**Hand-over note: chiller for rotary evaporators**

The university labs I visited may no longer run tap water through their glass condensers. They want a compact bench-top recirculating chiller: it cools water with up to half glycol and pumps it through the glassware and back. We expect to sell 2,000 a year.

**Place.** It stands beside the evaporator, its back to the wall, under a shelf. Limits are 450 mm deep without the mains plug, 290 mm wide and 680 mm high with the hose fittings. Two people lift it, so 30 kg at most, empty.

**Duty.** At least 350 W of cooling with liquid at 15 °C in a 30 °C room. Settings from -10 to 20 °C, held within 3 K.

**The customer's side**
- Hoses have 8 mm bore and leave in any direction, changed by hand.
- Flow is at least 4 L/min of water with a short hose between the fittings.
- The glass must never see more than 0.3 bar.
- Glassware and hoses take half a litre, which must come out of the first filling.
- People catch the hoses: 100 N sideways at a fitting must break nothing.

**Supply and safety.** 230 V, 50 Hz through an IEC 60320 C14 inlet, 500 W at most, because the circuits are shared. IP20. Filling spills and dew must not reach live parts.

**Care.** Users empty it without lifting or tilting, and clean dust from the air side from the front.

**Cost.** Factory cost should stay under 600 euros.

**Maker.** Our partner is a sheet-metal and refrigeration shop. The budget covers one dedicated tool for a part longer than 300 mm, no more. Each shift has one fitter qualified for refrigerant pipework, so his time at the cabinet is the bottleneck.

The designer's answer:

**What the duty asks for**

350 W of cooling within a 500 W supply calls for a small compressor circuit. I choose a 390 W rotary compressor on R134a and expect about 400 W of cooling. With a 30 W fan, a 25 W pump and about 5 W of electronics, the input is 450 W.

Holding 3 K is a question of stored liquid. A variable-speed compressor would hold closer, but the cost aim favours one relay that switches compressor and fan. After each stop the pressures need about three minutes to even out. With 3 L of water and 350 W of load, a 6 K swing lasts 3 × 4,190 × 6 / 350 = 215 s, or 201 s with the pump's 25 W added, which is enough for water. The tank therefore holds 3 L.

**Tank above, machinery below**

The insulated tank is 212 mm across, the compressor's shell 96 mm. Side by side they need 308 mm, over the 290 allowed. In line, condenser and fan take 137 mm, the tank 212 and the compressor's feet 130. That makes 479 mm against 450. So the tank goes upstairs.

A steel shelf at 332.5 mm divides the cabinet. Compressor, pump, condenser and fan stand below it. The tank stands above, with the boards in front of it and the hose fittings behind. The pump sits 250 mm below the tank's floor and fills by gravity.

Air enters at the front, passes the fins and leaves through the sides and rear. The dusty face is then the one the user can reach.

**Cold without a leak path**

A plate exchanger outside the tank would be smaller, but it can freeze and burst if a hose is blocked. A coil in the tank keeps liquid round it whatever the flow. It is 304 tube, 10 × 1.2 mm, in six turns of 60 mm radius: π × 10 × 2,260 mm gives 0.071 m².

The tank is 304 as well, 1 mm thick and 170 mm inside, so coil and spigots are welded in and need no seals. A plastic tank would need glands round two cold tubes. With 3 L in, the liquid stands about 26 mm over the coil. Over 227 cm² that is 0.6 L, which fills the customer's half litre.

A capillary of 1 mm bore meters the refrigerant. An expansion valve would follow the load better, but costs more and needs setting.

The condenser has 64 aluminium fins of 56 × 250 mm, about 1.7 m² over both faces. It sheds up to 400 + 390 = 790 W. At an estimated 250 m³/h the air warms by about 10 K.

**Gentle on glass**

A displacement pump would build pressure against a blocked hose. A magnetic-drive centrifugal pump stops at 0.2 bar and has no shaft seal. Its open flow is 17 L/min. The nozzles' 7 mm bore is the narrowest place in the loop. At 4 L/min the liquid moves at 1.7 m/s there, a velocity head of only 0.015 bar.

**Fittings that turn and get pulled**

Fixed barbs would kink hoses that leave the wrong way. Each nozzle is a bent stainless tube, 10 × 1.5 mm, turning on two O-rings in an acetal socket. A ring under a screwed collar holds it in.

At 100 N the weakest section is the ring's groove, 9.6 mm outside and 7 mm bore, 51 mm below the pull: 5,100 N mm / 62 mm³ = 82 MPa, against a yield of about 200 MPa.

The sockets stand on a steel rail, not on the plastic cover, so the cover lifts off over them with every inner hose in place. If the rail's seat took the whole moment, the socket's neck of 14 mm with 8 mm bore would see about 38 MPa, over half of acetal's strength. The cover's holes, 0.3 mm clear of the sockets, catch them if they lean further.

A pull on a nozzle also tips the machine. Full and free-standing, it would go over at about 38 N towards the compressor's side (257 N × 90 mm / 603 mm, as the compressor shifts the weight about 11 mm that way). Feet wide enough to prevent this would break the 290 mm limit. Four brackets under the base therefore reach out over the bench, each with a hole for a 5 mm screw. At 100 N the two on the far side hold (60,300 - 23,100) N mm / 231 mm = 161 N, or about 80 N each. That bends their 3 mm sheet to 80 N × 32 mm / 46.5 mm³ = 55 MPa. Pulls in other directions ask less of the two together, but a slanting one loads one bracket more than the other. Even all 161 N on one would give 161 N × 32 mm / 46.5 mm³ = 111 MPa, against a yield of about 200 MPa.

**One large tool, spent on the lid of the cabinet**

A moulded housing would need several tools over 300 mm. The cabinet is therefore folded sheet: trays and rails of 1.5 mm galvanised steel, bench brackets of 3 mm stainless steel, panels of 1 mm steel, powder coated. Turret and laser need no dedicated tools, but they ask for one thickness per part and holes clear of bends. Pressed-in nuts and studs give the threads.

The one large tool makes the ABS cover, 409 × 244 mm. It combines sunken deck, lid seat and sealing ribs, with draft throughout. Lid, bezel, keys, collars and drain are small mouldings. The sockets are turned from bar, because bore and seal grooves must run true. The tank is drawn in two stages, with its holes pierced afterwards. Tubes are bent on a CNC bender with straights left for the clamps.

Compressor, pump, fan, drier, switch, inlet and display are bought.

**Keeping water from mains**

Ribs under the cover press on foam gaskets round tank and sockets. The shelf has an upstand over the mains inlet. The inlet's terminals sit in a boot whose leads leave downward. Tank, circulating hoses and suction line are lagged. The metal panels are earthed, and the vents are 10 mm square.

**Four joints in the cabinet**

The refrigerant circuit has 23 brazed joints. Eighteen are made on the condenser at the bench and one on the tank.

1. Feet, bench brackets, compressor and pump go on the base, then the condenser with its lines.
2. The tank, welded and jacketed, is lowered in on the shelf. The fitter makes the last four joints, those at the coil 114 mm below the foam, then tests and charges the circuit.
3. Power board, hoses and the rail with its nozzles follow, and the open chassis is wired.
4. Side panels, drain door and cover close it. Front panel, rear panel, grille and vent door come last.

**Check against the brief**

- **Size:** met, 409 × 280 × 606 mm over cover, bench brackets and nozzles, against 450 × 290 × 680 mm.
- **Mass:** met at 23 kg empty against 30 kg, with estimated weights for the bought units. Filled, it is 26 kg.
- **350 W, -10 to 20 °C, within 3 K:** to be tested with water; with half glycol the 3 K are narrowly missed on paper. Near full load the restart delay uses most of the swing, and glycol shortens it: half glycol and the pump's heat leave about 3 × 3,550 × 6 / 375 = 170 s against three minutes. The tank must hold more, or a valve must even the pressures sooner.
- **4 L/min:** to be tested; I expect 5 to 7.
- **0.3 bar:** met. Shut-off plus the tank's height gives about 0.27 bar in glass at bench level, with glycol. As only 0.03 bar is left, the pump's maker must confirm the tolerance on its 0.2 bar.
- **Half a litre from the first filling:** met, 0.6 L, if 3 L stand in the tank after pump and inner hoses have taken their 0.1 L or more.
- **Hoses in any direction:** met, a full turn without a stop. The turning effort is to be tested.
- **100 N on a fitting:** to be tested on socket, seals and bench fastening; the nozzle is strong enough. The machine stands the pull only with its four brackets screwed down, so each bench must take four screws that suit its top, and they go in before any hose is fitted. Whether the labs let their benches be drilled is still to be asked. The chiller should not be released until that fastening has held 100 N from any side in a pull test.
- **C14 inlet, 500 W:** met, 450 W.
- **IP20:** met, 10 mm openings against 12.5 mm.
- **Spills and dew:** to be tested. Bare nozzles and the thin lid will sweat when cold.
- **Emptying:** met through a side drain, but for some 40 mL below the strainer's windows, in the pump and in the dip of the drain hose. The drain lies 62 mm above the bench and has no valve, so it needs a shallow tray. The bench's edge cannot serve instead: the bench must reach under the bracket screws, 130 mm from the machine's middle, and the drain ends at 126.5 mm.
- **Cleaning from the front:** met. The grille's two bolts need a flat spanner.
- **One large tool:** met, the cover.
- **Cost:** not costed, so a priced parts list must show the 600 euros before release. Relay control, the capillary and the folded cabinet serve it.
- **Fitter's time:** four of 23 joints fall at the cabinet. His minutes there, with test and charge, have yet to be worked out for 2,000 a year.

There is no level or flow switch, so a pump run dry remains an open risk. A level switch must stop it, or the buyer must agree to rely on the user, and hasn't yet. Until then the user looks under the lid, must not run the pump dry, and drains the machine before moving it.

design.py (build123d, millimetres) builds the pieces and their assembly, and ends with product, the parts list, where each made piece names the folder of its shop programs. Its other words: bodies: what moves as one, the first standing still; joins: how the copies of a body hold; joints: a tree, each at 0 in the pose drawn; holds_by: the pair that keeps a setting, or hand, or load; loose: taken away before the rest moves; stops: copies that meet at the end of a range; order: each copy with the way it comes from, and how far; show: about six seconds of the product at work; comes_out: pulls right out; in_place: wound, tied or threaded where it sits; yearly: how many are made in a year; spec: the ratings, loads, sizes and flows of such a product; harnesses: wires and cables with their ends, holds and runs, cut to length; fills: oil, gas, sand, potting or vacuum in a vessel, not drawn. Part 1 of 3:

FILE: design.py
"""Compact laboratory recirculating chiller: 3 L tank, 400 W of cooling, -15 to 25 C. The front faces +x."""
from math import atan2, degrees, radians, sin, tan

from build123d import *


# Cabinet. Heights are from the floor.
LENGTH, WIDTH, CORNER, BOTTOM, TOP = 400, 235, 22, 24, 516
SKIN, PLATE, SEAM = 1, 1.5, 0.4  # panels; trays; half the gap between two panels
HALF_L, HALF_W = LENGTH / 2, WIDTH / 2
END_W, DOOR_W, DOOR_X, DOOR_TOP, DOOR_SCREWS = 160, 234, -30, 327, 180
BASE_Z, SHELF_Z, RAIL_Z = BOTTOM + SKIN, 332.5, 510.5  # undersides of the trays
BAY_Z, SHELF_TOP = BASE_Z + PLATE, SHELF_Z + PLATE
FLANGE, RAIL_FLANGE, RAIL_X, DAM_W, APRON_W = 21, 31, 80, 120, 84
LIP_IN, SHORT_LIP, TAB_W, TAB_TOP, DOOR_TABS = 12, 6, 20, 335.5, 160  # tabs that hook into shelf and front rail
END_TABS, TAB_SLOT = END_W - 2 * SEAM - TAB_W, (TAB_W + 1, 1.6)
FRONT_LIP_Z, FRONT_TAB_TOP, FRONT_DROP, APRON_Z, APRON_SCREW_Y, APRON_SCREW_Z = 509, 515, 5.5, 313, 30, 319
END_SCREW_Y, LOW_SCREW_Z, MID_SCREW_Z, HIGH_SCREW_Z = 70, 36.5, 321.5, 487
STUD_X, BASE_STUD_X, SHELF_STUD_Z, GRILLE_SCREW_X, GRILLE_SCREW_Y = 168, 100, 346, 187, 40
FOOT_D, FOOT_TIP_D = 28, 20
FOOT_WEB, FOOT_SLEEVE, LOCK_T = 8, 7, 0.5  # each foot is clamped through a sleeve; toothed washers
FEET = [(x, y) for x in (-174, 160) for y in (-92, 92)]
BRACKET_X, BRACKET_Y, BRACKET_W, BRACKET_T, BRACKET_LIFT = (-135, 120), 98, 40, 3, 1  # the rubber feet carry the weight
BRACKET_HEEL, BRACKET_LEG, BRACKET_HOLE, BRACKET_TOE, BRACKET_SCREW = 12, 14, 32, 42, 11  # from the line of its two screws
VENT, VENT_PITCH, VENT_TOP = 10, 13, 301
SIDE_CROWN = [".#.#########.#.", "###############", ".#############."]
END_CROWN = [".#.####.#.", "##########", ".########."]
DOOR_VENTS = SIDE_CROWN + ["#" * 15] * 14 + SIDE_CROWN[::-1]
DRAIN_VENTS = DOOR_VENTS[:16] + ["#########..####", ".#######....##.", "########....###", ".#.######..#.#."]
REAR_VENTS = [".#.##.....", "#####.....", ".#########"] + ["#" * 10] * 14 + END_CROWN[::-1]
GRILLE_VENTS = END_CROWN + ["#" * 10] * 11 + ["##...#####", "#.########", "#.#....#..", "#.##.#.#.#", "##...#...#", "#" * 10]
SWITCH_AT, SWITCH_CUT, INLET_AT, INLET_CUT, BOOT_L = (150.5, 376), (22, 30), (40, 309), (27.5, 31.5), 38
DRAIN_X, DRAIN_Z, DRAIN_SLOT, DOOR_DROP = 2, 62, 17, 9

# Cover and lid
COVER_L, COVER_W, COVER_R, COVER_WALL, DRAFT = 409, 244, 26.5, 3, 1
LOBE_X, LOBE_W, LOBE_Z, LOBE_SCREW_Z = 124.5, 74, 491, 499.5
SKIRT_Z, LEDGE_Z, CREST_Z, DECK_Z = 506, TOP + COVER_WALL, 534, 530
CREST_X, CREST_BOW, CREST_Y = 173, 13, 90
STEP_REAR, STEP_Y, STEP_END, STEP_LEAN, SCOOP_X, SCOOP_Y = -188, 108, 118, 15, 181, 56
LID_X, LID_D, LID_T, FILL_D, GRIP_L, GRIP_H = -18, 140, 2.5, 124, 108, 8

# Swivel nozzles and drain
NOZZLE_X, NOZZLE_Y, NOZZLE_D, NOZZLE_WALL, NOZZLE_R = -104, 46, 10, 1.5, 20  # hose barb 10, for hose of 8 bore
NOZZLE_RISE, NOZZLE_REACH, NOZZLE_ANGLE = 47, 35, 45
BARBS, BARB_PITCH, BARB_DEPTH, BARB_LAND = 4, 4.5, 0.5, 0.5
SOCKET_D, SOCKET_FLANGE, COLLAR_H, COLLAR_TOP_D = 24, 8.5, 18, 21
SOCKET_TOP, SOCKET_NECK, SOCKET_TAIL, SOCKET_BORE, STEM_BORE, STEM_Z, STEM_LEAD = 22, 30, 50, 8, 10.2, 1.5, (0.5, 1.5)
SOCKET_FOOT, SOCKET_NUT_H = DECK_Z - RAIL_Z - PLATE, 8  # the sockets stand on the rear rail, and the cover lifts off over them
FLATS_D, FLATS_W, FLATS_H = 21, 16.5, 1.3  # two flats key each socket in the rail
COLLAR_THREAD, SOCKET_THREAD, FINE_PITCH, RELIEF = 18, 16, 1.5, 2.5  # M18 x 1.5 and M16 x 1.5
GLANDS, GLAND_D, GLAND_W, CORD = (5, 16), 12.4, 2, 1.5  # O-rings 10 x 1.5, squeezed 20%
RING_Z, RING_T, RING_ROOT, RING_GROOVE = SOCKET_TOP - STEM_Z, 1, 9.6, 1.1  # DIN 471 ring 10 x 1 on the stem
PORTS = [(NOZZLE_X, -NOZZLE_Y), (NOZZLE_X, NOZZLE_Y)]
PORT_R, PORT_RIB_R, PORT_GASKET_BORE, PORT_SQUEEZE = 17.5, 15.5, 23, 2  # room and seal round each socket
COLLAR_DEPTH = SOCKET_TOP + RING_T + 0.4 - SOCKET_FLANGE
NIPPLE_D, NIPPLE_L, DRAIN_FLANGE, DRAIN_TAIL, DRAIN_BORE = 16, 9, 4, 24, 5  # M16 x 1.5
DRAIN_BOLT_X, DRAIN_BOLT_Y = 16, 5  # two studs take the torque of the cap
CAP_L, CAP_FLANGE_D, CAP_NECK_D, CAP_RIM_D, CAP_NECK = 17.5, 27, 22.5, 25, (2, 13)
CAP_Z, CAP_DEPTH, SEAL_D, SEAL_T = 0.5, 10.1, 16.1, 2  # the seal is squeezed 20%

# Controls, on a face that leans back
BEZEL_W, BEZEL_H, BEZEL_Z, BEZEL_PROUD, BEZEL_RIM, WINDOW = 149, 99, 430.5, 4, 6, (141, 91)
FACE_W, FACE_H, FACE_X, FACE_Z, FACE_TILT, FACE_WALL = 131, 76, 196.5, 428.5, 7, 2
LCD_AT, LCD_W, LCD_H, KEY_D, KEY_TRAVEL = (-11, 12), 73, 46, 11, 0.25
OVERLAY, OVERLAY_R, OVERLAY_T = (FACE_W - 1, FACE_H - 1), 1, 0.2
KEYS = [(-34 + 28 * k, -26.5) for k in range(4)] + [(50, -4.5), (50, 16.5)]
BOSS_X, BOSS_Y, BOSS_H = 60, 32, 9
STRAP_W, STRAP_LEGS, STRAP_STUDS, STRAP_L = 10, 96, 114, 126
BOSSES = [(x, y) for x in (-BOSS_X, BOSS_X) for y in (-BOSS_Y, BOSS_Y)] + [(8, -BOSS_Y)]
BOARD_T, DISPLAY_BOARD, POWER_BOARD, POWER_X, STANDOFF_H = 1.6, (130, 76), (116, 64), 152, 10
BOARD_BACK = FACE_WALL + BOSS_H + BOARD_T
POWER_HOLES = [(x, y) for x in (-53, 53) for y in (-27, 27)]
PLUGS = {"mains": (-36, 21), "pump": (-9.5, 21), "compressor": (12, 21), "fan": (36, 21), "link": (38, -22)}
DISPLAY_PLUGS = {"link": (36, -18), "probe": (-46, -22)}

# Tank and coolant circuit
TANK_X, TANK_R, TANK_T, TANK_FILLET, RIM_R, JACKET = 5, 85, 1, 5.5, 99, 20
TANK_Z, JACKET_R = SHELF_TOP + JACKET, TANK_R + TANK_T + JACKET
GASKET_W, GASKET_T, GASKET_SQUEEZE, WELD_PLAY = 8, 8, 2.4, 0.2
SPIGOT_TUBE, SPIGOT_D, HOSE_LAP = (13, 1.5), 12, 18  # the tube is turned down between its barbs
OUTLET_L, ELBOW_Z, ELBOW_TOP, ELBOW_R = 52, 415, 470, 24
WELL_D, WELL_L, WELL_BORE, WELL_DEPTH, WELL_Z, PROBE_D, PROBE_L = 8, 36, 4.2, 30, 349, 4, 50
HOSE, WIDE_HOSE, SMALL_HOSE, SMALL_BARB, PUMP_BARB = (17, 3), (17, 2.5), (12, 2), 8, 13  # hoses: outside, wall; tails under their barbs
FEED_R, DRAIN_R, LAG, THIN_LAG = 50, 30, 9, 6  # bends of the hoses; walls of their foam
PUMP_Z, PUMP_R, PUMP_FOOT, HEAD_R, HEAD_L, WRAP_TOP = 105, 38, 3, 36, 28, 46
TEE_X, TEE_LEG, DRAIN_RUN_Y, DRAIN_DIP_Z = -172, 26, -63, 48
PUMP_HOLES = [(x, y) for x in (29, 69) for y in (-44, 44)]

# Refrigerant circuit
COIL_TUBE, HAIRPIN_TUBE, SUCTION_TUBE, THIN_TUBE, CAPILLARY_TUBE = (10, 1.2), (7.5, 0.8), (7.94, 0.8), (6.35, 0.7), (2.2, 0.6)  # outside, wall
COIL_R, COIL_TURNS, COIL_PITCH, COIL_TOP, COIL_BEND, COIL_LEAD, TAIL_Z = 60, 6, 13, 464, 20, 35, 220  # long tails keep the torch from the jacket
LINE_R, SOCKET_LAP, COIL_SOCKET = 16, 8, 8.1  # the coil's ends are drilled to size for brazing
BULLET_D, EXPANDED_D, EXPANDED_L, FIN_HOLE = 6.5, 8, 170, 7.92  # a bullet expands each hairpin's legs into the fins
LOOP_R, LOOP_TURNS, LOOP_PITCH, LOOP_Y, LOOP_Z, CAPILLARY_R, TIE_HOLE = 30, 5.5, 3, -55, 34, 8, 4.8
CONDENSER_X, CONDENSER_Z, CONDENSER_W = 158, (BAY_Z + SHELF_Z) / 2, 160
FIN_W, FIN_H, FIN_T, FIN_PITCH, FINS, TUBE_PITCH, TUBE_ROWS = 56, 250, 0.15, 2.5, 64, 30, 8
TUBE_END_Y, HAIRPIN_LEG, RETURN_LEG, PLENUM, END_FLANGE = 88, 172, 12, 16, 19
SHROUD_X, DUCT_X, DUCT_H = CONDENSER_X - FIN_W / 2 - PLENUM - SKIN, HALF_L - SKIN - 1, FIN_H + 4  # the duct keeps hot air from the intake
FAN, FAN_DEPTH, FAN_FLANGE, FAN_HOLES, FAN_THROAT = 150, 50, 5, 124, 144
COMPRESSOR_X, COMPRESSOR_Y, MOUNT_R, MOUNT_H, ACCUMULATOR_X = -5, 55, 68, 21, -75
MOUNT_PLAY = 1  # each grommet stands clear of its sleeve and washer, which only catch it at a knock
SLEEVE_D, SLEEVE_H = 9, MOUNT_H + MOUNT_PLAY
DISCHARGE_STUB, SUCTION_STUB = (22, 0, 225), (ACCUMULATOR_X, 0, 195)
DRIER_X, DRIER_Y, DRIER_D, DRIER_L, REDUCER_HEAD = TANK_X + COIL_LEAD + 2 * LOOP_R, 80, 19, 80, 4
CLIP_REACH, CLIP_T = 20, 2  # the drier's P-clip
CAPACITOR_AT, CAPACITOR_R, CAPACITOR_H, SHELL_TOP = (-168, 35), 17.5, 65, 195

# What takes and holds the wiring
BLADE, LUG_T = (0.8, 6.3, 9), 0.8  # IEC 61210 tab 6.3; ring terminal M4
GROMMETS, GROMMET_HOLE = {"supply": (92, -88), "pump": (105, 58), "probe": (105, -58)}, 14
WIDE_GROMMET, WIDE_GROMMET_HOLE = (92, 88), 20  # the plugs of compressor and fan pass its bore
LOOM_D, SIGNAL_D = 5.7, 3  # a sleeved mains loom or the pump's cord; the probe's lead or the link
SADDLE, LANE_Y, LANE_TIES = (9, 12, 5), 92, (-135, -50, 58)  # a tie mount; the mains looms run along both sides, under the shelf
TERMINALS_AT, TERMINAL_CAP, TERMINAL_WALL, TERMINAL_STUD = (-10, -12), (38, 22), 1.5, (0, -13)
SHELL_TABS, SHELL_EARTH_AT = {"R1": (-8, 4, 12), "R2": (-3, 4, 12), "C": (2, -3, 12), "S": (7, 4, 12)}, (-26, 14)  # the run pin has twin tabs
CAPACITOR_TABS = {pin: (x, 0, CAPACITOR_H + BLADE[2]) for pin, x in (("R", -6), ("S", 6))}
PUMP_CORD, FAN_LEADS = (100, 0, PUMP_R + 6), (0, FAN / 2 - 0.5, FAN_DEPTH - 4)

# Where tubes pass the tank's floor, from its centre
RISER, TAIL, OUTLET, WELL = (COIL_LEAD, 0), (-COIL_LEAD, -COIL_R), (-30, 0), (0, -35)
FLOOR_HOLES = [(RISER, COIL_TUBE[0]), (TAIL, COIL_TUBE[0]), (OUTLET, SPIGOT_TUBE[0]), (WELL, WELL_D)]
ELBOW_ANGLE = degrees(atan2(NOZZLE_Y, NOZZLE_X - TANK_X))
ROWS = [CONDENSER_Z + TUBE_PITCH * ((TUBE_ROWS - 1) / 2 - k) for k in range(TUBE_ROWS)]

# Places. On a wall, x runs to the right, y up from the floor and z outward.
X, Y, Z = Vector(1, 0, 0), Vector(0, 1, 0), Vector(0, 0, 1)
ON, UNDER, FLIP = (Align.CENTER, Align.CENTER, Align.MIN), (Align.CENTER, Align.CENTER, Align.MAX), Rot(180, 0, 0)
LEFT, RIGHT = Plane(-Y * HALF_W, X, -Y).location, Plane(Y * HALF_W, -X, Y).location
FRONT, REAR = Plane(X * HALF_L, Y, X).location, Plane(-X * HALF_L, -Y, -X).location
FACE = FRONT * Pos(0, FACE_Z, FACE_X - HALF_L) * Rot(-FACE_TILT, 0, 0)
POWER = Pos(POWER_X, 0, SHELF_Z + STANDOFF_H) * Rot(0, 0, 90)
TANK, PUMP = Pos(TANK_X, 0, TANK_Z), Pos(NOZZLE_X, -NOZZLE_Y, PUMP_Z)
PROBE = TANK * Pos(*WELL, WELL_Z + WELL_DEPTH - PROBE_L - TANK_Z)
COMPRESSOR, CAPACITOR = Pos(COMPRESSOR_X, COMPRESSOR_Y, BAY_Z), Pos(*CAPACITOR_AT, BAY_Z)
MOUNTS = [Rot(0, 0, a) * Pos(MOUNT_R, 0) for a in (30, 150, 270)]
SWITCH, INLET, DRAIN = LEFT * Pos(SWITCH_AT), REAR * Pos(INLET_AT), LEFT * Pos(DRAIN_X, DRAIN_Z)
DRAIN_STUDS = [DRAIN * Pos(k * DRAIN_BOLT_X, DRAIN_BOLT_Y) * FLIP for k in (-1, 1)]
# Earth studs in the shelf: the inlet's own, for compressor and rear panel, for pump and fan, for the left panel
SHELF_EARTHS = [Pos(-170, 15, SHELF_TOP) * FLIP, Pos(-145, 25, SHELF_TOP) * FLIP, *[Pos(140, s * 100, SHELF_Z) for s in (1, -1)]]
PANEL_EARTHS = {"Rear panel-1": REAR * Pos(0, 320) * FLIP, "Left panel-1": LEFT * Pos(122, 405) * FLIP}  # these carry inlet and switch
EARTHS = [*[("Shelf-1", at, PLATE) for at in SHELF_EARTHS], *[(panel, at, SKIN) for panel, at in PANEL_EARTHS.items()]]
TERMINALS, SHELL_EARTH = Pos(*TERMINALS_AT, SHELL_TOP), Pos(*SHELL_EARTH_AT, SHELL_TOP)  # on the compressor
SHELL_STUDS = [(TERMINALS * Pos(TERMINAL_STUD), TERMINAL_CAP[1] + 7), (SHELL_EARTH, 8)]  # M4, with their lengths
EARTH_SEATS, EARTH_RINGS = [*[at * Pos(0, 0, sheet) for _, at, sheet in EARTHS], COMPRESSOR * SHELL_EARTH], (1, 2, 2, 1, 1, 1, 1)
SWIVELS = [Pos(*at, DECK_Z) for at in PORTS]
TIES = [Pos(DRIER_X - LOOP_R, LOOP_Y, BAY_Z) * Rot(0, 0, a) * Pos(LOOP_R, 0) for a in (90, 210, 330)]
BRACKETS = [Pos(x, s * BRACKET_Y, BASE_Z) * Rot(0, 0, 90 * (1 - s)) for x in BRACKET_X for s in (-1, 1)]  # y runs outward
HOME = {"Base-1": Pos(0, 0, BASE_Z), "Shelf-1": Pos(0, 0, SHELF_Z), "Rail-1": Pos(0, 0, RAIL_Z),
        "Front rail-1": Pos(0, 0, RAIL_Z), "Cover-1": Pos(0, 0, LEDGE_Z), "Strap-1": FACE * Pos(-BOSS_X, 0), "Strap-2": FACE * Pos(BOSS_X, 0),
        "Left panel-1": LEFT, "Right panel-1": RIGHT, "Rear panel-1": REAR, "Front panel-1": FRONT, "Grille-1": FRONT,
        "Drain door-1": LEFT * Pos(DOOR_X, 0), "Vent door-1": RIGHT * Pos(-DOOR_X, 0),
        "End plate-1": Plane((CONDENSER_X, -CONDENSER_W / 2, CONDENSER_Z), X, -Y).location,
        "End plate-2": Plane((CONDENSER_X, CONDENSER_W / 2, CONDENSER_Z), X, Y).location,
        "Shroud-1": Plane((SHROUD_X, 0, CONDENSER_Z), -Y, -X).location,
        **{f"Bench bracket-{k}": at for k, at in enumerate(BRACKETS, 1)}}
FAN_SEAT = HOME["Shroud-1"]
DRIER_CLIP = FAN_SEAT * Pos(DRIER_L / 2 - DRIER_Y, ROWS[-1] - CONDENSER_Z)
# Tie mounts: the sheet that each snaps into, and its place, with x along the wires
SADDLES = {
    **{f"{side} {k}": ("Shelf-1", at) for side, s in (("left", -1), ("right", 1)) for k, at in enumerate(
        [*[Plane((x, s * LANE_Y, SHELF_Z), X, -Z) for x in LANE_TIES], Plane((116, s * 84, SHELF_TOP), X * 2 - Y * s, Z)], 1)},
    "compressor": ("Shelf-1", Plane((15, LANE_Y, SHELF_Z), X, -Z)),  # keeps the loom high over the hot discharge line
    "fan": ("Shelf-1", Plane((88, 48, SHELF_Z), Y, -Z)), "link": ("Shelf-1", Plane((160, 88, SHELF_TOP), Y, Z)),
    "pump 1": ("Shroud-1", Plane((SHROUD_X, -5, 272), Y, -X)), "pump 2": ("Shroud-1", Plane((SHROUD_X, 50, 294), Y + Z * 2, -X)),
    "probe 1": ("Shelf-1", Plane((66, -30, SHELF_Z), X * 3 - Y, -Z)), "probe 2": ("Front rail-1", Plane((140, -25, RAIL_Z), Y, -Z))}

# M4 screws: the copy under the head, the copy with the clinch nut, the head's place, the grip
SIDES = [("Left panel-1", "Drain door-1", LEFT, 1), ("Right panel-1", "Vent door-1", RIGHT, -1)]
ENDS, LAP = [("End plate-1", -1), ("End plate-2", 1)], SKIN + PLATE
LOBE_PROUD = COVER_W / 2 - HALF_W - (LOBE_SCREW_Z - 4 - LOBE_Z) * tan(radians(DRAFT))
FRAME_SCREWS = [  # toothed washers lock them, and cut through the paint to earth the panels
    *[(door, "Base-1", wall * Pos(s * DOOR_X + k * DOOR_SCREWS / 2, LOW_SCREW_Z), LAP) for _, door, wall, s in SIDES for k in (-1, 1)],
    *[("Rear panel-1", host, REAR * Pos(k * END_SCREW_Y, z), LAP)
      for host, z in (("Base-1", LOW_SCREW_Z), ("Shelf-1", MID_SCREW_Z), ("Rail-1", HIGH_SCREW_Z)) for k in (-1, 1)],
    *[("Front panel-1", "Shelf-1", FRONT * Pos(k * APRON_SCREW_Y, APRON_SCREW_Z, SKIN / 2 - LIP_IN), LAP) for k in (-1, 1)],  # behind the grille
    ("Drier clip-1", "Shroud-1", DRIER_CLIP * Pos(0, CLIP_REACH, CLIP_T), CLIP_T + SKIN),
    *[(held, end, Pos(CONDENSER_X + x, s * (CONDENSER_W / 2 - 10), z) * way, LAP)
      for held, z, way in (("Base-1", BASE_Z, FLIP), ("Shelf-1", SHELF_TOP, Pos())) for end, s in ENDS for x in (-26, 14)],
    *[("Shroud-1", end, FAN_SEAT * Pos(-s * (CONDENSER_W / 2 + 10), y), 2 * SKIN) for end, s in ENDS for y in (-80, 80)],
    *[("Fan frame-1", "Shroud-1", FAN_SEAT * Pos(x * FAN_HOLES / 2, y * FAN_HOLES / 2, FAN_FLANGE), FAN_FLANGE + SKIN)
      for x in (-1, 1) for y in (-1, 1)],
    *[("Pump-1", "Base-1", PUMP * Pos(x, y, BAY_Z + PUMP_FOOT - PUMP_Z), PUMP_FOOT + PLATE) for x, y in PUMP_HOLES],
    *[(f"Bench bracket-{k}", "Base-1", at * Pos(x, 0, -BRACKET_T) * FLIP, BRACKET_T + PLATE)
      for k, at in enumerate(BRACKETS, 1) for x in (-BRACKET_SCREW, BRACKET_SCREW)]]
GRILLE_BOLTS = [("Grille-1", "Base-1", Pos(GRILLE_SCREW_X, k * GRILLE_SCREW_Y, BOTTOM) * FLIP, LAP) for k in (-1, 1)]  # for a flat spanner
COVER_SCREWS = [("Cover-1", rail, wall * Pos(s * k * LOBE_X, LOBE_SCREW_Z, LOBE_PROUD), LOBE_PROUD + LAP)
                for _, _, wall, s in SIDES for rail, k in (("Rail-1", -1), ("Front rail-1", 1))]
SCREWS = FRAME_SCREWS + GRILLE_BOLTS + COVER_SCREWS
CLINCHES = [(host, at * Pos(0, 0, -grip) * FLIP) for _, host, at, grip in SCREWS]
# Flush M4 studs: the panel that they are pressed into, the tray or strap that is nutted to it, their place
STUDS = [
    *[(panel, tray, wall * Pos(s * x, z) * FLIP) for panel, _, wall, s in SIDES
      for tray, x, z in (("Base-1", -STUD_X, LOW_SCREW_Z), ("Base-1", BASE_STUD_X, LOW_SCREW_Z),
                         ("Shelf-1", -STUD_X, SHELF_STUD_Z), ("Shelf-1", STUD_X, SHELF_STUD_Z),
                         ("Rail-1", -STUD_X, LOBE_SCREW_Z), ("Front rail-1", STUD_X, LOBE_SCREW_Z))],
    *[("Front panel-1", strap, FRONT * Pos(x, BEZEL_Z + k * STRAP_STUDS / 2) * FLIP)
      for strap, x in (("Strap-1", -BOSS_X), ("Strap-2", BOSS_X)) for k in (-1, 1)]]


def spot(place, *offset):
    """A point of a placed piece, in the product's frame."""
    return (place * Pos(*offset)).position


def run(start, *moves):
    """The corners of a tube's path; each move names the coordinates that change."""
    points = [Vector(start)]
    for move in moves:
        points.append(Vector(*(move.get(k, v) for k, v in zip("xyz", points[-1]))))
    return points


# Paths of lines and hoses
INNER_ROW_X, LINE_Y = CONDENSER_X - TUBE_PITCH / 2, TUBE_END_Y + 19
DISCHARGE = run(spot(COMPRESSOR, DISCHARGE_STUB) - Z * SOCKET_LAP, dict(z=ROWS[0]), dict(x=56, y=LINE_Y), dict(z=130), dict(x=100),
                dict(z=ROWS[0]), dict(x=INNER_ROW_X), dict(y=TUBE_END_Y - SOCKET_LAP))  # its loop takes the compressor's shake
LIQUID = run((INNER_ROW_X, TUBE_END_Y - SOCKET_LAP, ROWS[-1]), dict(y=LINE_Y), dict(x=DRIER_X), dict(y=DRIER_Y - SOCKET_LAP))
SUCTION = run(spot(COMPRESSOR, SUCTION_STUB) - Z * SOCKET_LAP, dict(z=275), dict(x=-140, y=50), dict(z=175),
              dict(x=TANK_X + TAIL[0], y=TAIL[1]), dict(z=TAIL_Z + SOCKET_LAP))
CAPILLARY_IN = run((DRIER_X, DRIER_Y - DRIER_L + SOCKET_LAP, ROWS[-1]), dict(y=-15), dict(z=LOOP_Z), dict(y=LOOP_Y))
CAPILLARY_OUT = run((TANK_X + RISER[0], LOOP_Y, LOOP_Z + LOOP_TURNS * LOOP_PITCH), dict(y=0), dict(z=TAIL_Z + 2 * SOCKET_LAP))
COIL_IN = run((TANK_X + RISER[0], 0, TAIL_Z), dict(z=COIL_TOP), dict(y=-COIL_R), dict(x=TANK_X))
COIL_OUT = run((TANK_X, -COIL_R, COIL_TOP - COIL_TURNS * COIL_PITCH), dict(x=TANK_X + TAIL[0]), dict(z=TAIL_Z))
EVAPORATOR = (COIL_IN, COIL_OUT, COIL_TUBE, COIL_BEND, Y * COIL_R, COIL_TURNS)
CAPILLARY = (CAPILLARY_IN, CAPILLARY_OUT, CAPILLARY_TUBE, CAPILLARY_R, -X * LOOP_R, LOOP_TURNS)
ELBOW = run(spot(TANK * Rot(0, 0, ELBOW_ANGLE), TANK_R - 11, 0, ELBOW_Z - TANK_Z), dict(x=NOZZLE_X, y=NOZZLE_Y), dict(z=ELBOW_TOP))
OUTLET_Z = TANK_Z + TANK_T - OUTLET_L
TEE_GAP, HOSE_TOP = TEE_LEG - HOSE_LAP, DECK_Z - SOCKET_TAIL + HOSE_LAP
FEED_HOSE = run((TANK_X + OUTLET[0], 0, OUTLET_Z + HOSE_LAP), dict(z=250), dict(x=TEE_X, z=240), dict(y=-NOZZLE_Y, z=160), dict(z=PUMP_Z + TEE_GAP))
PUMP_HOSE = run((TEE_X + TEE_GAP, -NOZZLE_Y, PUMP_Z), dict(x=NOZZLE_X - 18))
SUPPLY_HOSE = run(spot(PUMP, 0, 0, PUMP_R + 4), dict(z=HOSE_TOP))
RETURN_HOSE = run(ELBOW[-1] - Z * HOSE_LAP, dict(z=HOSE_TOP))
# The dip traps the cold in the lagged end of the drain hose; the rest lies free, and follows the door when that is taken off.
DRAIN_HOSE = run((TEE_X, -NOZZLE_Y, PUMP_Z - TEE_GAP), dict(z=DRAIN_DIP_Z), dict(x=-105, y=-68), dict(x=DRAIN_X, y=DRAIN_RUN_Y, z=DRAIN_Z),
                 dict(y=DRAIN_TAIL - 17 - HALF_W))
SUCTION_FOAM = [SUCTION[0] + Z * SOCKET_LAP, *SUCTION[1:-1], SUCTION[-1] - Z * (SOCKET_LAP + REDUCER_HEAD)]
FEED_FOAM = [Vector(TANK_X + OUTLET[0], 0, SHELF_Z), *FEED_HOSE[1:-1], FEED_HOSE[-1] + Z * HOSE_LAP]
DRAIN_FOAM = [DRAIN_HOSE[0] - Z * HOSE_LAP, *DRAIN_HOSE[1:3]]


def clip_places(*hoses):
    """A clip stands 7 from each end of a hose."""
    return [Plane(a + (b - a).normalized() * 7, z_dir=b - a).location for h in hoses for a, b in (h[:2], h[:-3:-1])]


# ---- Shapes that several pieces share

def folded(points, t, radius=None):
    """The section of a bent sheet from its middle line. The inside radius is one thickness unless given."""
    with BuildSketch() as section:
        with BuildLine():
            FilletPolyline(*points, radius=(radius or t) + t / 2)
        trace(line_width=t)
    return section.sketch


def turned(*profile):
    """A round body from its (radius, z) profile."""
    with BuildPart() as body:
        with BuildSketch(Plane.XZ):
            Polygon(*profile, align=None)
        revolve(axis=Axis.Z)
    return body.part


def ring(outside, bore, height):
    return turned((bore / 2, 0), (outside / 2, 0), (outside / 2, height), (bore / 2, height))


def barbed(d, tip):
    """The profile of a hose tail that points down, from its tip upward: two barbs 0.5 high."""
    return [(d / 2 + r, tip + z) for r, z in ((-0.3, 0), (0.5, 5), (0.5, 5.5), (0, 5.5), (0, 6.5), (0.5, 10), (0.5, 10.5), (0, 10.5))]


def centre_line(points, radius):
    with BuildLine() as line:
        FilletPolyline(*points, radius=radius) if len(points) > 2 else Line(*points)
    return line.wire()


def swept(path, d, wall, heading=None):
    """A tube along a path; a helix gives the heading of the straight that it follows."""
    with BuildPart() as tube:
        with BuildSketch(Plane(path @ 0, z_dir=heading or path % 0)):
            Circle(d / 2)
            Circle(d / 2 - wall, mode=Mode.SUBTRACT)
        sweep(path=path, is_frenet=heading is not None)
    return tube.part


def bent(points, tube, radius=0):
    """A tube through corner points, with its origin at the first."""
    return swept(centre_line([p - points[0] for p in points], radius), *tube)


def coiled(lead_in, lead_out, tube, radius, to_centre, turns):
    """A tube that runs into an upright helix and out again."""
    first, last = ([p - lead_in[0] for p in points] for points in (lead_in, lead_out))
    rise, heading = Z * (last[0] - first[-1]).Z, first[-1] - first[-2]
    helix = Edge.make_helix(rise.length / turns, rise.length, to_centre.length, lefthand=heading.cross(to_centre).dot(rise) < 0)
    with BuildPart() as coil:
        add(swept(centre_line(first, radius), *tube))
        add(swept(Plane(first[-1] + to_centre, -to_centre, rise) * helix, *tube, heading=heading))
        add(swept(centre_line(last, radius), *tube))
    return coil.part


def pierce(copy):
    """Cuts the holes for this copy's screws, clinch nuts, studs and tie mounts in the part being built."""
    for d, places in ((4.5, [at for held, _, at, _ in SCREWS if held == copy]), (5.4, [at for host, at in CLINCHES if host == copy]),
                      (4, [at for panel, _, at in STUDS if panel == copy] + [at for host, at, _ in EARTHS if host == copy]),
                      (4.8, [at for _, tray, at in STUDS if tray == copy]),
                      (TIE_HOLE, [at.location for host, at in SADDLES.values() if host == copy])):
        if places:
            holes(d, *[HOME[copy].inverse() * at for at in places])


def holes(d, *places):
    with Locations(*places):
        Cylinder(d / 2, 12, mode=Mode.SUBTRACT)


def windows(size, *places):
    with Locations(*places):
        Box(*size, 6, mode=Mode.SUBTRACT)


def vents(rows):
    windows((VENT, VENT), *[((i - (len(row) - 1) / 2) * VENT_PITCH, VENT_TOP - k * VENT_PITCH)
                            for k, row in enumerate(rows) for i, mark in enumerate(row) if mark == "#"])


# ---- Frame and panels

def tray(side, rear, front):
    """A floor that fills the cabinet, with flanges that end at these heights"""
    x, y, mid = HALF_L - SKIN - PLATE / 2, HALF_W - SKIN - PLATE / 2, PLATE / 2
    with BuildPart() as pan:
        with BuildSketch():
            RectangleRounded(2 * x - 3 * PLATE, 2 * y - 3 * PLATE, CORNER - 4)
        extrude(amount=PLATE)
        with BuildSketch(Plane.YZ):
            add(folded([(-y, side), (-y, mid), (y, mid), (y, side)], PLATE))
        extrude(amount=HALF_L - CORNER - 2, both=True)
        with BuildSketch(Plane.XZ):
            add(folded([(-x, rear), (-x, mid), (x, mid), (x, front)], PLATE))
        extrude(amount=HALF_W - CORNER - 2, both=True)
    return pan.part


def make_base():
    with BuildPart() as base:
        add(tray(FLANGE, FLANGE, FLANGE))
        windows((30, 12), HOME["Base-1"].inverse() * LEFT * Pos(DRAIN_X, BASE_Z + FLANGE))  # lets the drain drop with its door
        holes(TIE_HOLE, *[HOME["Base-1"].inverse() * at for at in TIES])
        pierce("Base-1")
        holes(6.4, *FEET)
        holes(6, *[Pos(COMPRESSOR_X, COMPRESSOR_Y) * at for at in MOUNTS])
        holes(8.5, CAPACITOR_AT)
    return base.part


def end_slots():
    windows(TAB_SLOT[::-1], *[(HALF_L - LIP_IN, k * END_TABS / 2) for k in (-1, 1)])


def make_shelf():
    """Behind, a dam stands up over the mains inlet; in front, an apron hangs down for the front panel's screws"""
    with BuildPart() as shelf:
        add(tray(FLANGE, -FLANGE, FLANGE))
        for way, inset, width, end in ((-1, SKIN, DAM_W, FLANGE), (1, LIP_IN + SKIN / 2, APRON_W, -FLANGE)):
            x = way * (HALF_L - inset - PLATE / 2)
            with Locations((way * HALF_L, 0)):
                Box(2 * (inset + 2 * PLATE + 1), width + 2 * PLATE, 3 * FLANGE, mode=Mode.SUBTRACT)
            with BuildSketch(Plane.XZ):
                add(folded([(0, PLATE / 2), (x, PLATE / 2), (x, end)], PLATE))
            extrude(amount=width / 2, both=True)
        pierce("Shelf-1")
        windows(TAB_SLOT, *[(DOOR_X + i * DOOR_TABS / 2, k * (HALF_W - LIP_IN)) for i in (-1, 1) for k in (-1, 1)])
        end_slots()
        holes(2 * PORT_R, PORTS[0])
        for (x, y), d in FLOOR_HOLES:
            holes(d + 6, (TANK_X + x, y))
        holes(GROMMET_HOLE, *GROMMETS.values())
        holes(WIDE_GROMMET_HOLE, WIDE_GROMMET)
        holes(4.2, *[(POWER_X - y, x) for x, y in POWER_HOLES])
    return shelf.part


def flats_outline(play=0):
    with BuildSketch() as outline:
        Circle(FLATS_D / 2 + play)
        Rectangle(SOCKET_D, FLATS_W + 2 * play, mode=Mode.INTERSECT)
    return outline.sketch


def make_rail():
    """The rear rail carries both sockets and cradles the tank's jacket"""
    with BuildPart() as rail:
        add(tray(-FLANGE, -RAIL_FLANGE, -RAIL_FLANGE))
        split(bisect_by=Plane.YZ.offset(-RAIL_X), keep=Keep.BOTTOM)
        with BuildSketch():
            with Locations((TANK_X, 0)):
                Circle(JACKET_R)
            with Locations(*PORTS):
                Circle(PORT_R, mode=Mode.SUBTRACT)
                add(flats_outline(0.15))
        extrude(amount=PLATE, mode=Mode.SUBTRACT)
        pierce("Rail-1")
    return rail.part


def make_front_rail():
    """It holds the jacket in the rear rail's cradle and takes the front panel's tabs"""
    with BuildPart() as rail:
        add(tray(-FLANGE, -FLANGE, -FLANGE))
        split(bisect_by=Plane.YZ.offset(TANK_X + JACKET_R))
        split(bisect_by=Plane.YZ.offset(HALF_L - SKIN - 2 * PLATE), keep=Keep.BOTTOM)
        end_slots()
        pierce("Front rail-1")
    return rail.part


def side_panel(copy, door_x):
    x, wrap = HALF_L - SKIN / 2, HALF_W - END_W / 2 - SEAM
    with BuildPart() as panel:
        with BuildSketch(Plane.XZ.offset(-TOP)):
            add(folded([(-x, -wrap), (-x, -SKIN / 2), (x, -SKIN / 2), (x, -wrap)], SKIN, CORNER - SKIN))
        extrude(amount=TOP - BOTTOM, dir=-Y)
        windows((DOOR_W + 2 * SEAM, 2 * DOOR_TOP), (door_x, 0))
        holes(5, (-LOBE_X, LOBE_SCREW_Z), (LOBE_X, LOBE_SCREW_Z))
        pierce(copy)
    return panel.part


def make_left_panel():
    with BuildPart() as panel:
        add(side_panel("Left panel-1", DOOR_X))
        windows(SWITCH_CUT, SWITCH_AT)
    return panel.part


def make_right_panel():
    return side_panel("Right panel-1", -DOOR_X)


def hooked_panel(copy, width, tabs, rows, foot):
    """A vented panel whose top folds in and up, into two tabs."""
    top = DOOR_TOP - SEAM - SKIN / 2
    with BuildPart() as panel:
        with BuildSketch(Plane.YZ):
            add(folded([*foot, (top, -SKIN / 2), (top, -LIP_IN), (SHELF_Z - 0.5, -LIP_IN)], SKIN))
        extrude(amount=width / 2 - SEAM, both=True)
        with Locations(*[(k * tabs / 2, TAB_TOP - 2.5, -LIP_IN) for k in (-1, 1)]):
            Box(TAB_W, 5, SKIN)
        vents(rows)
        pierce(copy)
    return panel.part


def make_vent_door():
    return hooked_panel("Vent door-1", DOOR_W, DOOR_TABS, DOOR_VENTS, [(BOTTOM, -SKIN / 2)])


def make_drain_door():
    with BuildPart() as door:
        add(hooked_panel("Drain door-1", DOOR_W, DOOR_TABS, DRAIN_VENTS, [(BOTTOM, -SKIN / 2)]))
        with BuildSketch(), Locations((DRAIN_X - DOOR_X, DRAIN_Z + DOOR_DROP / 2)):
            SlotCenterToCenter(DOOR_DROP, DRAIN_SLOT, rotation=90)
        extrude(amount=-SKIN, mode=Mode.SUBTRACT)
        holes(4, *[HOME["Drain door-1"].inverse() * at for at in DRAIN_STUDS])  # the drain comes away with the door, its cap shut
    return door.part


def cut_back(width, *places):
    """Cuts a folded edge back to a short lip."""
    with Locations(*[(x, y, -SHORT_LIP) for x, y in places]):
        Box(width, 2 * FLANGE, LIP_IN, align=UNDER, mode=Mode.SUBTRACT)


def make_grille():
    under = BOTTOM + SKIN / 2
    with BuildPart() as grille:
        add(hooked_panel("Grille-1", END_W, END_TABS, GRILLE_VENTS, [(under, -FLANGE), (under, -SKIN / 2)]))
        cut_back(END_TABS - TAB_W, (0, DOOR_TOP))
    return grille.part


def make_rear_panel():
    with BuildPart() as panel:
        with Locations((0, (BOTTOM + TOP) / 2)):
            Box(END_W - 2 * SEAM, TOP - BOTTOM, SKIN, align=UNDER)
        pierce("Rear panel-1")
        vents(REAR_VENTS)
        windows(INLET_CUT, INLET_AT)  # IEC 60320 C14 with fuse, snap-in
    return panel.part


def make_front_panel():
    """The door of the electrics: two tabs hook into the front rail, and its foot is screwed to the shelf's apron"""
    low, face = DOOR_TOP + SKIN / 2, -SKIN / 2
    with BuildPart() as panel:
        with BuildSketch(Plane.YZ):
            add(folded([(APRON_Z, -LIP_IN), (low, -LIP_IN), (low, face), (FRONT_LIP_Z, face), (FRONT_LIP_Z, -LIP_IN), (FRONT_TAB_TOP, -LIP_IN)], SKIN))
        extrude(amount=END_W / 2 - SEAM, both=True)
        cut_back(END_TABS - TAB_W, (0, FRONT_LIP_Z))
        cut_back(END_W - APRON_W, (-END_W / 2, low), (END_W / 2, low))
        windows(WINDOW, (0, BEZEL_Z))
        pierce("Front panel-1")
    return panel.part


def make_foot():
    seat, bore = BASE_Z - FOOT_WEB - 0.5, FOOT_SLEEVE / 2 - 0.15
    return turned((6, 0), (FOOT_TIP_D / 2 - 1, 0), (FOOT_TIP_D / 2, 1), (FOOT_D / 2, BASE_Z - 5), (FOOT_D / 2, BASE_Z),
                  (bore, BASE_Z), (bore, seat), (5.5, seat))


def make_bench_bracket():
    """Its toe reaches out from under the cabinet and is screwed to the bench"""
    top, toe = -BRACKET_T / 2, BRACKET_LIFT + BRACKET_T / 2 - BASE_Z
    with BuildPart() as bracket:
        with BuildSketch(Plane.YZ):
            add(folded([(-BRACKET_HEEL, top), (BRACKET_LEG, top), (BRACKET_LEG, toe), (BRACKET_TOE, toe)], BRACKET_T))
        extrude(amount=BRACKET_W, both=True)
        with BuildSketch(), Locations((0, (BRACKET_TOE - BRACKET_HEEL) / 2)):  # rounds the corners
            RectangleRounded(BRACKET_W, BRACKET_TOE + BRACKET_HEEL, 5)
        extrude(amount=BASE_Z, both=True, mode=Mode.INTERSECT)
        holes(5.5, (0, BRACKET_HOLE, toe))
        pierce("Bench bracket-1")
    return bracket.part


# ---- Cover and lid. The cover's origin is on its ledge.

def crest_outline(inset):
    x, y = CREST_X - inset, CREST_Y - inset
    with BuildSketch() as outline:
        with BuildLine():
            for s in (-1, 1):
                ThreePointArc((s * (x - CREST_BOW), -s * y), (s * x, 0), (s * (x - CREST_BOW), s * y))
                Line((s * (x - CREST_BOW), s * y), (-s * (x - CREST_BOW), s * y))
        make_face()
        fillet(outline.vertices(), 18 - inset)
    return outline.sketch


def cover_body(inset):
    """The cover as a solid, so far inside its outer face: skirt, stepped roof, sunken deck and the lid's seat."""
    crest, deck = CREST_Z - LEDGE_Z - inset, DECK_Z - LEDGE_Z - inset
    half = [(STEP_REAR, STEP_Y), (STEP_END, STEP_Y), (STEP_END + 120, STEP_Y + 40), (SCOOP_X + 100, SCOOP_Y + 70), (SCOOP_X, SCOOP_Y)]
    with BuildPart() as body:
        with BuildSketch(Plane.XY.offset(-inset)):
            RectangleRounded(COVER_L - 6 - 2 * inset, COVER_W - 6 - 2 * inset, COVER_R - 3 - inset)
        with BuildSketch(Plane.XY.offset(crest)):
            add(crest_outline(0))
        loft(ruled=True)
        with BuildSketch(Plane.XY.offset(-inset)) as plan:  # the ledge round rear and sides, the scoop in front
            Polygon(*[(x, -y) for x, y in half], *half[::-1], align=None)
            fillet(plan.vertices(), 16)
            offset(amount=-inset)
        extrude(amount=CREST_Z - LEDGE_Z + 1, taper=STEP_LEAN, mode=Mode.INTERSECT)
        with BuildSketch(Plane.XY.offset(LOBE_Z - LEDGE_Z)):
            RectangleRounded(COVER_L - 2 * inset, COVER_W - 2 * inset, COVER_R - inset)
        skirt = extrude(amount=LEDGE_Z - LOBE_Z - inset, taper=DRAFT, mode=Mode.PRIVATE)
        add(skirt if inset else skirt.fillet(2, skirt.edges().group_by(Axis.Z)[-1]))
        for z, step in ((crest, 3), (deck, 9)):
            with BuildSketch(Plane.XY.offset(z)):
                add(crest_outline(step - inset / 3))
        loft(ruled=True, mode=Mode.SUBTRACT)
        for z, radius in ((crest, 2.5), (deck, 4)):
            fillet(body.faces().filter_by(Plane.XY).filter_by_position(Axis.Z, z - 0.1, z + 0.1).edges(), radius)
        risers = body.faces().filter_by(lambda f: abs(f.normal_at().Z - sin(radians(STEP_LEAN))) < 0.02).edges()
        fillet([e for e in risers if risers.count(e) == 1 and e.center().Z > 0.05 - inset], 1.5)
        with BuildSketch(Plane.XY.offset(deck - LID_T)), Locations((LID_X, 0)):
            Circle(LID_D / 2 + 0.7 + inset)
        extrude(amount=LID_T, taper=-3, mode=Mode.SUBTRACT)
    return body.part


def under_skirt():
    """All that lies under the skirt's edge, which dips into a lobe at each screw."""
    edge, tip = SKIRT_Z - LEDGE_Z, LOBE_Z - LEDGE_Z
    lobes = [(x + k * LOBE_W / 2, edge if k else tip) for x in (LOBE_X, -LOBE_X) for k in (1, 0, -1)]
    with BuildPart() as below:
        with BuildSketch(Plane.XZ) as profile:
            Polygon((LENGTH, edge), *lobes, (-LENGTH, edge), (-LENGTH, -100), (LENGTH, -100), align=None)
            fillet(profile.vertices().filter_by_position(Axis.X, -HALF_L, HALF_L), 16)
        extrude(amount=WIDTH, both=True)
    return below.part


def moulded_cover():
    seals = [((TANK_X, 0, TOP - GASKET_SQUEEZE), RIM_R - GASKET_W / 2), *[((*at, RAIL_Z + PLATE - PORT_SQUEEZE), PORT_RIB_R) for at in PORTS]]
    with BuildPart() as room:
        add(cover_body(COVER_WALL))
        for seat, r in seals:  # ribs press on the gaskets of tank and sockets
            with Locations(Vector(seat) + Z * (GASKET_T - LEDGE_Z)):
                add(turned((r - 0.8, 0), (r + 0.8, 0), (r + 1.05, 14), (r - 1.05, 14)), mode=Mode.SUBTRACT)
        with BuildSketch(Plane.XY.offset(-COVER_WALL)):  # ribs behind the lobes bear on the side panels
            with GridLocations(2 * LOBE_X, WIDTH + 3, 2, 2), GridLocations(8, 0, 2, 1):
                Rectangle(2, 3)
        extrude(amount=LOBE_Z - TOP, taper=0.5, mode=Mode.SUBTRACT)
    with BuildPart() as cover:
        add(cover_body(0))
        add(room.part, mode=Mode.SUBTRACT)
        add(under_skirt(), mode=Mode.SUBTRACT)
        with BuildSketch(Plane.XY.offset(DECK_Z - LEDGE_Z)):
            with Locations((LID_X, 0)):
                Circle(FILL_D / 2)
            with Locations(*PORTS):  # these holes steady the sockets against the pull of a hose
                Circle(SOCKET_D / 2 + 0.3)
        extrude(amount=-LID_T - COVER_WALL, taper=DRAFT, mode=Mode.SUBTRACT)
    return cover.part


def make_cover():
    with BuildPart() as cover:
        add(moulded_cover())
        pierce("Cover-1")
    return cover.part


def grip(inset):
    """The lid's arched grip: the top of a spindle whose axis lies under the lid."""
    with BuildPart() as spindle:
        with BuildSketch(Plane.YZ):
            with BuildLine():
                arch = ThreePointArc((-GRIP_L / 2, -inset), (0, GRIP_H - inset), (GRIP_L / 2, -inset))
                Polyline(arch @ 1, (GRIP_L / 2, -5), (-GRIP_L / 2, -5), arch @ 0)
            make_face()
        revolve(axis=Axis((0, 0, -5), Y))
        split(bisect_by=Plane.XY.offset(-LID_T))
    return spindle.part


def make_lid():
    spigot = FILL_D / 2 - 0.6
    with BuildPart() as lid:
        add(turned((0, 0), (0, -LID_T), (spigot - 1.7, -LID_T), (spigot - 1.5, -8), (spigot - 0.2, -8), (spigot, -LID_T),
                   (LID_D / 2, -LID_T), (LID_D / 2, 0)))
        add(grip(0.3))
        add(grip(LID_T + 0.3), mode=Mode.SUBTRACT)
    return lid.part


# ---- Swivel nozzles and drain

NOZZLE_TIP = Pos(0, 0, NOZZLE_RISE) * Rot(0, -NOZZLE_ANGLE, 0) * Pos(0, 0, NOZZLE_REACH)
NOZZLE_PATH = [Vector(), Z * NOZZLE_RISE, NOZZLE_TIP.position]


def make_nozzle():
    r, (lead, lead_l) = NOZZLE_D / 2, STEM_LEAD
    with BuildPart() as nozzle:
        add(bent(NOZZLE_PATH, (NOZZLE_D, NOZZLE_WALL), NOZZLE_R))
        with Locations(*[NOZZLE_TIP * Pos(0, 0, -k * BARB_PITCH) for k in range(BARBS)]):
            add(turned((r - BARB_DEPTH, 0), (r - BARB_DEPTH, -1), (r, BARB_LAND - BARB_PITCH), (r + 1, BARB_LAND - BARB_PITCH), (r + 1, 0)),
                mode=Mode.SUBTRACT)
        with Locations((0, 0, RING_Z)):
            add(ring(NOZZLE_D + 2, RING_ROOT, RING_GROOVE), mode=Mode.SUBTRACT)
        add(turned((r - lead, 0), (r + 1, 0), (r + 1, lead_l), (r, lead_l)), mode=Mode.SUBTRACT)  # lead-in for the O-rings
    return nozzle.part


def make_socket():
    low, high = SOCKET_THREAD / 2, COLLAR_THREAD / 2
    with BuildPart() as socket:
        add(turned((SOCKET_BORE / 2, -SOCKET_TAIL), *barbed(SPIGOT_D, -SOCKET_TAIL), (SPIGOT_D / 2, -SOCKET_NECK),
                   (low - 1, -SOCKET_NECK), (low, 1 - SOCKET_NECK), (low, -SOCKET_FOOT), (SOCKET_D / 2, -SOCKET_FOOT),
                   (SOCKET_D / 2, SOCKET_FLANGE), (high, SOCKET_FLANGE), (high, SOCKET_TOP - 1), (high - 1, SOCKET_TOP),
                   (STEM_BORE / 2, SOCKET_TOP), (STEM_BORE / 2, 1), (SOCKET_BORE / 2, 1)))
        with BuildSketch(Plane.XY.offset(-SOCKET_FOOT)):
            add(flats_outline())
        extrude(amount=-FLATS_H)
        for d, z in ((SOCKET_THREAD, -SOCKET_FOOT - FLATS_H - RELIEF), (COLLAR_THREAD, SOCKET_FLANGE)):  # thread reliefs
            with Locations((0, 0, z)):
                add(ring(d + 2, d - 2, RELIEF), mode=Mode.SUBTRACT)
        with Locations(*[(0, 0, z) for z in GLANDS]):
            Cylinder(GLAND_D / 2, GLAND_W, mode=Mode.SUBTRACT)
    return socket.part


def make_socket_gasket():
    """Stretched over its socket, it keeps spills in the deck out of the cabinet"""
    return ring(2 * PORT_R, PORT_GASKET_BORE, GASKET_T)


def make_collar():
    with BuildPart() as collar:
        Cone(SOCKET_D / 2, COLLAR_TOP_D / 2, COLLAR_H, align=ON)
        fillet(collar.edges().sort_by(Axis.Z)[-1], 0.8)
        Cylinder(COLLAR_THREAD / 2, COLLAR_DEPTH, align=ON, mode=Mode.SUBTRACT)
        fillet(collar.edges(Select.LAST).sort_by(Axis.Z)[-1], 0.6)
        Hole(NOZZLE_D / 2 + 0.2)
    return collar.part


def make_drain_body():
    back, r = -SKIN - DRAIN_FLANGE, NIPPLE_D / 2
    with BuildPart() as body:
        with BuildSketch(Plane.XY.offset(back)):
            with Locations((0, DRAIN_BOLT_Y)):
                SlotCenterToCenter(2 * DRAIN_BOLT_X, 14)
            Circle(r + 3)
        extrude(amount=DRAIN_FLANGE, taper=DRAFT)
        add(turned((0, -DRAIN_TAIL), *barbed(SMALL_BARB, -DRAIN_TAIL), (SMALL_BARB / 2, back - 1), (SMALL_BARB / 2 + 1, back),
                   (r, back), (r, NIPPLE_L - 1), (r - 1, NIPPLE_L), (0, NIPPLE_L)))
        add(turned((0, -DRAIN_TAIL), (DRAIN_BORE / 2 + 0.1, -DRAIN_TAIL), (DRAIN_BORE / 2 - 0.1, back), (4, -SKIN), (4.2, NIPPLE_L), (0, NIPPLE_L)),
            mode=Mode.SUBTRACT)
        holes(4.6, *[(k * DRAIN_BOLT_X, DRAIN_BOLT_Y) for k in (-1, 1)])
    return body.part

def make_drain_cap():
    (low, high), web = CAP_NECK, CAP_DEPTH + 2.5
    return turned((0, CAP_DEPTH), (NIPPLE_D / 2, CAP_DEPTH), (NIPPLE_D / 2, 0), (CAP_FLANGE_D / 2, 0), (CAP_FLANGE_D / 2, low - 0.5),
                  (CAP_NECK_D / 2, low), (CAP_NECK_D / 2, high), (CAP_RIM_D / 2, high + 1), (CAP_RIM_D / 2, CAP_L - 1),
                  (CAP_RIM_D / 2 - 1, CAP_L), (9.5, CAP_L), (8.3, CAP_L - 1.2), (8, web), (0, web))


def make_drain_seal():
    with BuildPart() as seal:
        Cylinder(SEAL_D / 2, SEAL_T, align=ON)
    return seal.part


# ---- Controls. Their origin is the middle of the leaning face.

PANEL = Plane(FACE.inverse() * FRONT * Pos(0, BEZEL_Z))  # the front panel, as seen from that face


def bezel_body():
    with BuildPart() as body:
        with BuildSketch(PANEL):
            RectangleRounded(BEZEL_W, BEZEL_H, 6)
        extrude(amount=BEZEL_PROUD, taper=FACE_TILT + 3)
        fillet(body.faces().sort_by(Axis(PANEL.origin, PANEL.z_dir))[-1].edges(), 1.5)
        with BuildSketch(Plane.XY.offset(-FACE_WALL)):
            Rectangle(FACE_W + 2 * FACE_WALL, FACE_H + 2 * FACE_WALL)
        with BuildSketch(PANEL.offset(1)):
            Rectangle(WINDOW[0] - 0.4, WINDOW[1] - 0.4)
        loft(ruled=True)
    return body.part


def make_bezel():
    with BuildPart() as bezel:
        add(bezel_body())
        with BuildSketch():
            Rectangle(FACE_W, FACE_H)
        with BuildSketch(PANEL.offset(BEZEL_PROUD)):
            Rectangle(BEZEL_W - 2 * BEZEL_RIM, BEZEL_H - 2 * BEZEL_RIM)
        loft(ruled=True, mode=Mode.SUBTRACT)
        with BuildSketch(Plane.XY.offset(-FACE_WALL)):
            with Locations(LCD_AT):
                Rectangle(LCD_W, LCD_H)
            with Locations(*KEYS):
                Circle(KEY_D / 2 + 0.5)
        extrude(amount=FACE_WALL, mode=Mode.SUBTRACT)
        with Locations(*[(x, y, -FACE_WALL) for x, y in BOSSES]):
            Cone(3, 3.15, BOSS_H, align=UNDER)
            with Locations((0, 0, 0.6)):
                Cone(1.2, 1.1, BOSS_H + 0.6, align=UNDER, mode=Mode.SUBTRACT)
    return bezel.part


def make_overlay():
    """One self-adhesive foil seals the keys and the display's window."""
    with BuildPart() as foil:
        with BuildSketch():
            RectangleRounded(*OVERLAY, OVERLAY_R)
        extrude(amount=OVERLAY_T)
    return foil.part


def make_key():
    """A cap on the stem of its switch, flush under the overlay."""
    with BuildPart() as key:
        add(turned((0, -4.6), (KEY_D / 2 + 1.5, -4.6), (KEY_D / 2 + 1.5, -3.6), (KEY_D / 2, -3.6), (KEY_D / 2 - 0.1, 0), (0, 0)))
        fillet(key.edges().sort_by(Axis.Z)[-1], 0.6)
        with BuildSketch(Plane.XY.offset(-1.5)):  # six flats crush on the round stem of 3.5
            RegularPolygon(1.65, 6, major_radius=False)
        extrude(amount=-4, mode=Mode.SUBTRACT)
    return key.part


def make_strap():
    """A stiff bridge, screwed through the display board to the bezel and nutted to two studs of the front panel"""
    back, tilt = -BOARD_BACK - PLATE / 2, radians(FACE_TILT)
    feet = [PANEL.from_local_coords((0, y / 2, -SKIN - PLATE / 2)) for y in (-STRAP_L, -STRAP_LEGS, STRAP_LEGS, STRAP_L)]
    feet = [(at.Y, at.Z) for at in feet]
    knees = [(y + (z - back) * tan(tilt), back) for y, z in feet[1:3]]
    with BuildPart() as strap:
        with BuildSketch(Plane.YZ):
            add(folded([*feet[:2], *knees, *feet[2:]], PLATE))
        extrude(amount=STRAP_W / 2, both=True)
        holes(3.4, (0, -BOSS_Y, back), (0, BOSS_Y, back))
        pierce("Strap-1")
    return strap.part


def board(size, fixings):
    with BuildPart() as bare:
        Box(*size, BOARD_T, align=ON)
        holes(3.2, *fixings)
    return bare.part


def make_display_board():
    return board(DISPLAY_BOARD, BOSSES)


def make_power_board():
    return board(POWER_BOARD, POWER_HOLES)


# ---- Tank and refrigerant circuit

def tank_section(rim=RIM_R):
    r, top = TANK_R + TANK_T / 2, TOP - TANK_Z - TANK_T / 2
    return folded([(0, TANK_T / 2), (r, TANK_T / 2), (r, top), (rim, top)], TANK_T, TANK_FILLET)


ELBOW_PORT = Rot(0, 0, ELBOW_ANGLE) * Plane((TANK_R, 0, ELBOW_Z - TANK_Z), Y, X).location


def make_tank():
    with BuildPart() as tank:
        with BuildSketch(Plane.XZ):
            add(tank_section())
        revolve(axis=Axis.Z)
        for at, d in (*FLOOR_HOLES, (ELBOW_PORT, SPIGOT_TUBE[0])):
            holes(d + WELD_PLAY, at)
    return tank.part


def jacket_body():
    """The jacket's outside, up to the tank's rim, with a flute for each lagged hose."""
    with BuildPart() as body:
        with Locations((0, 0, -JACKET)):
            Cone(JACKET_R - 3, JACKET_R, TOP - SHELF_TOP, align=ON)
            with Locations(*[(x - TANK_X, y) for x, y in PORTS]):
                Cone(PORT_R + 1.6, PORT_R, TOP - SHELF_TOP, align=ON, mode=Mode.SUBTRACT)
    return body.part
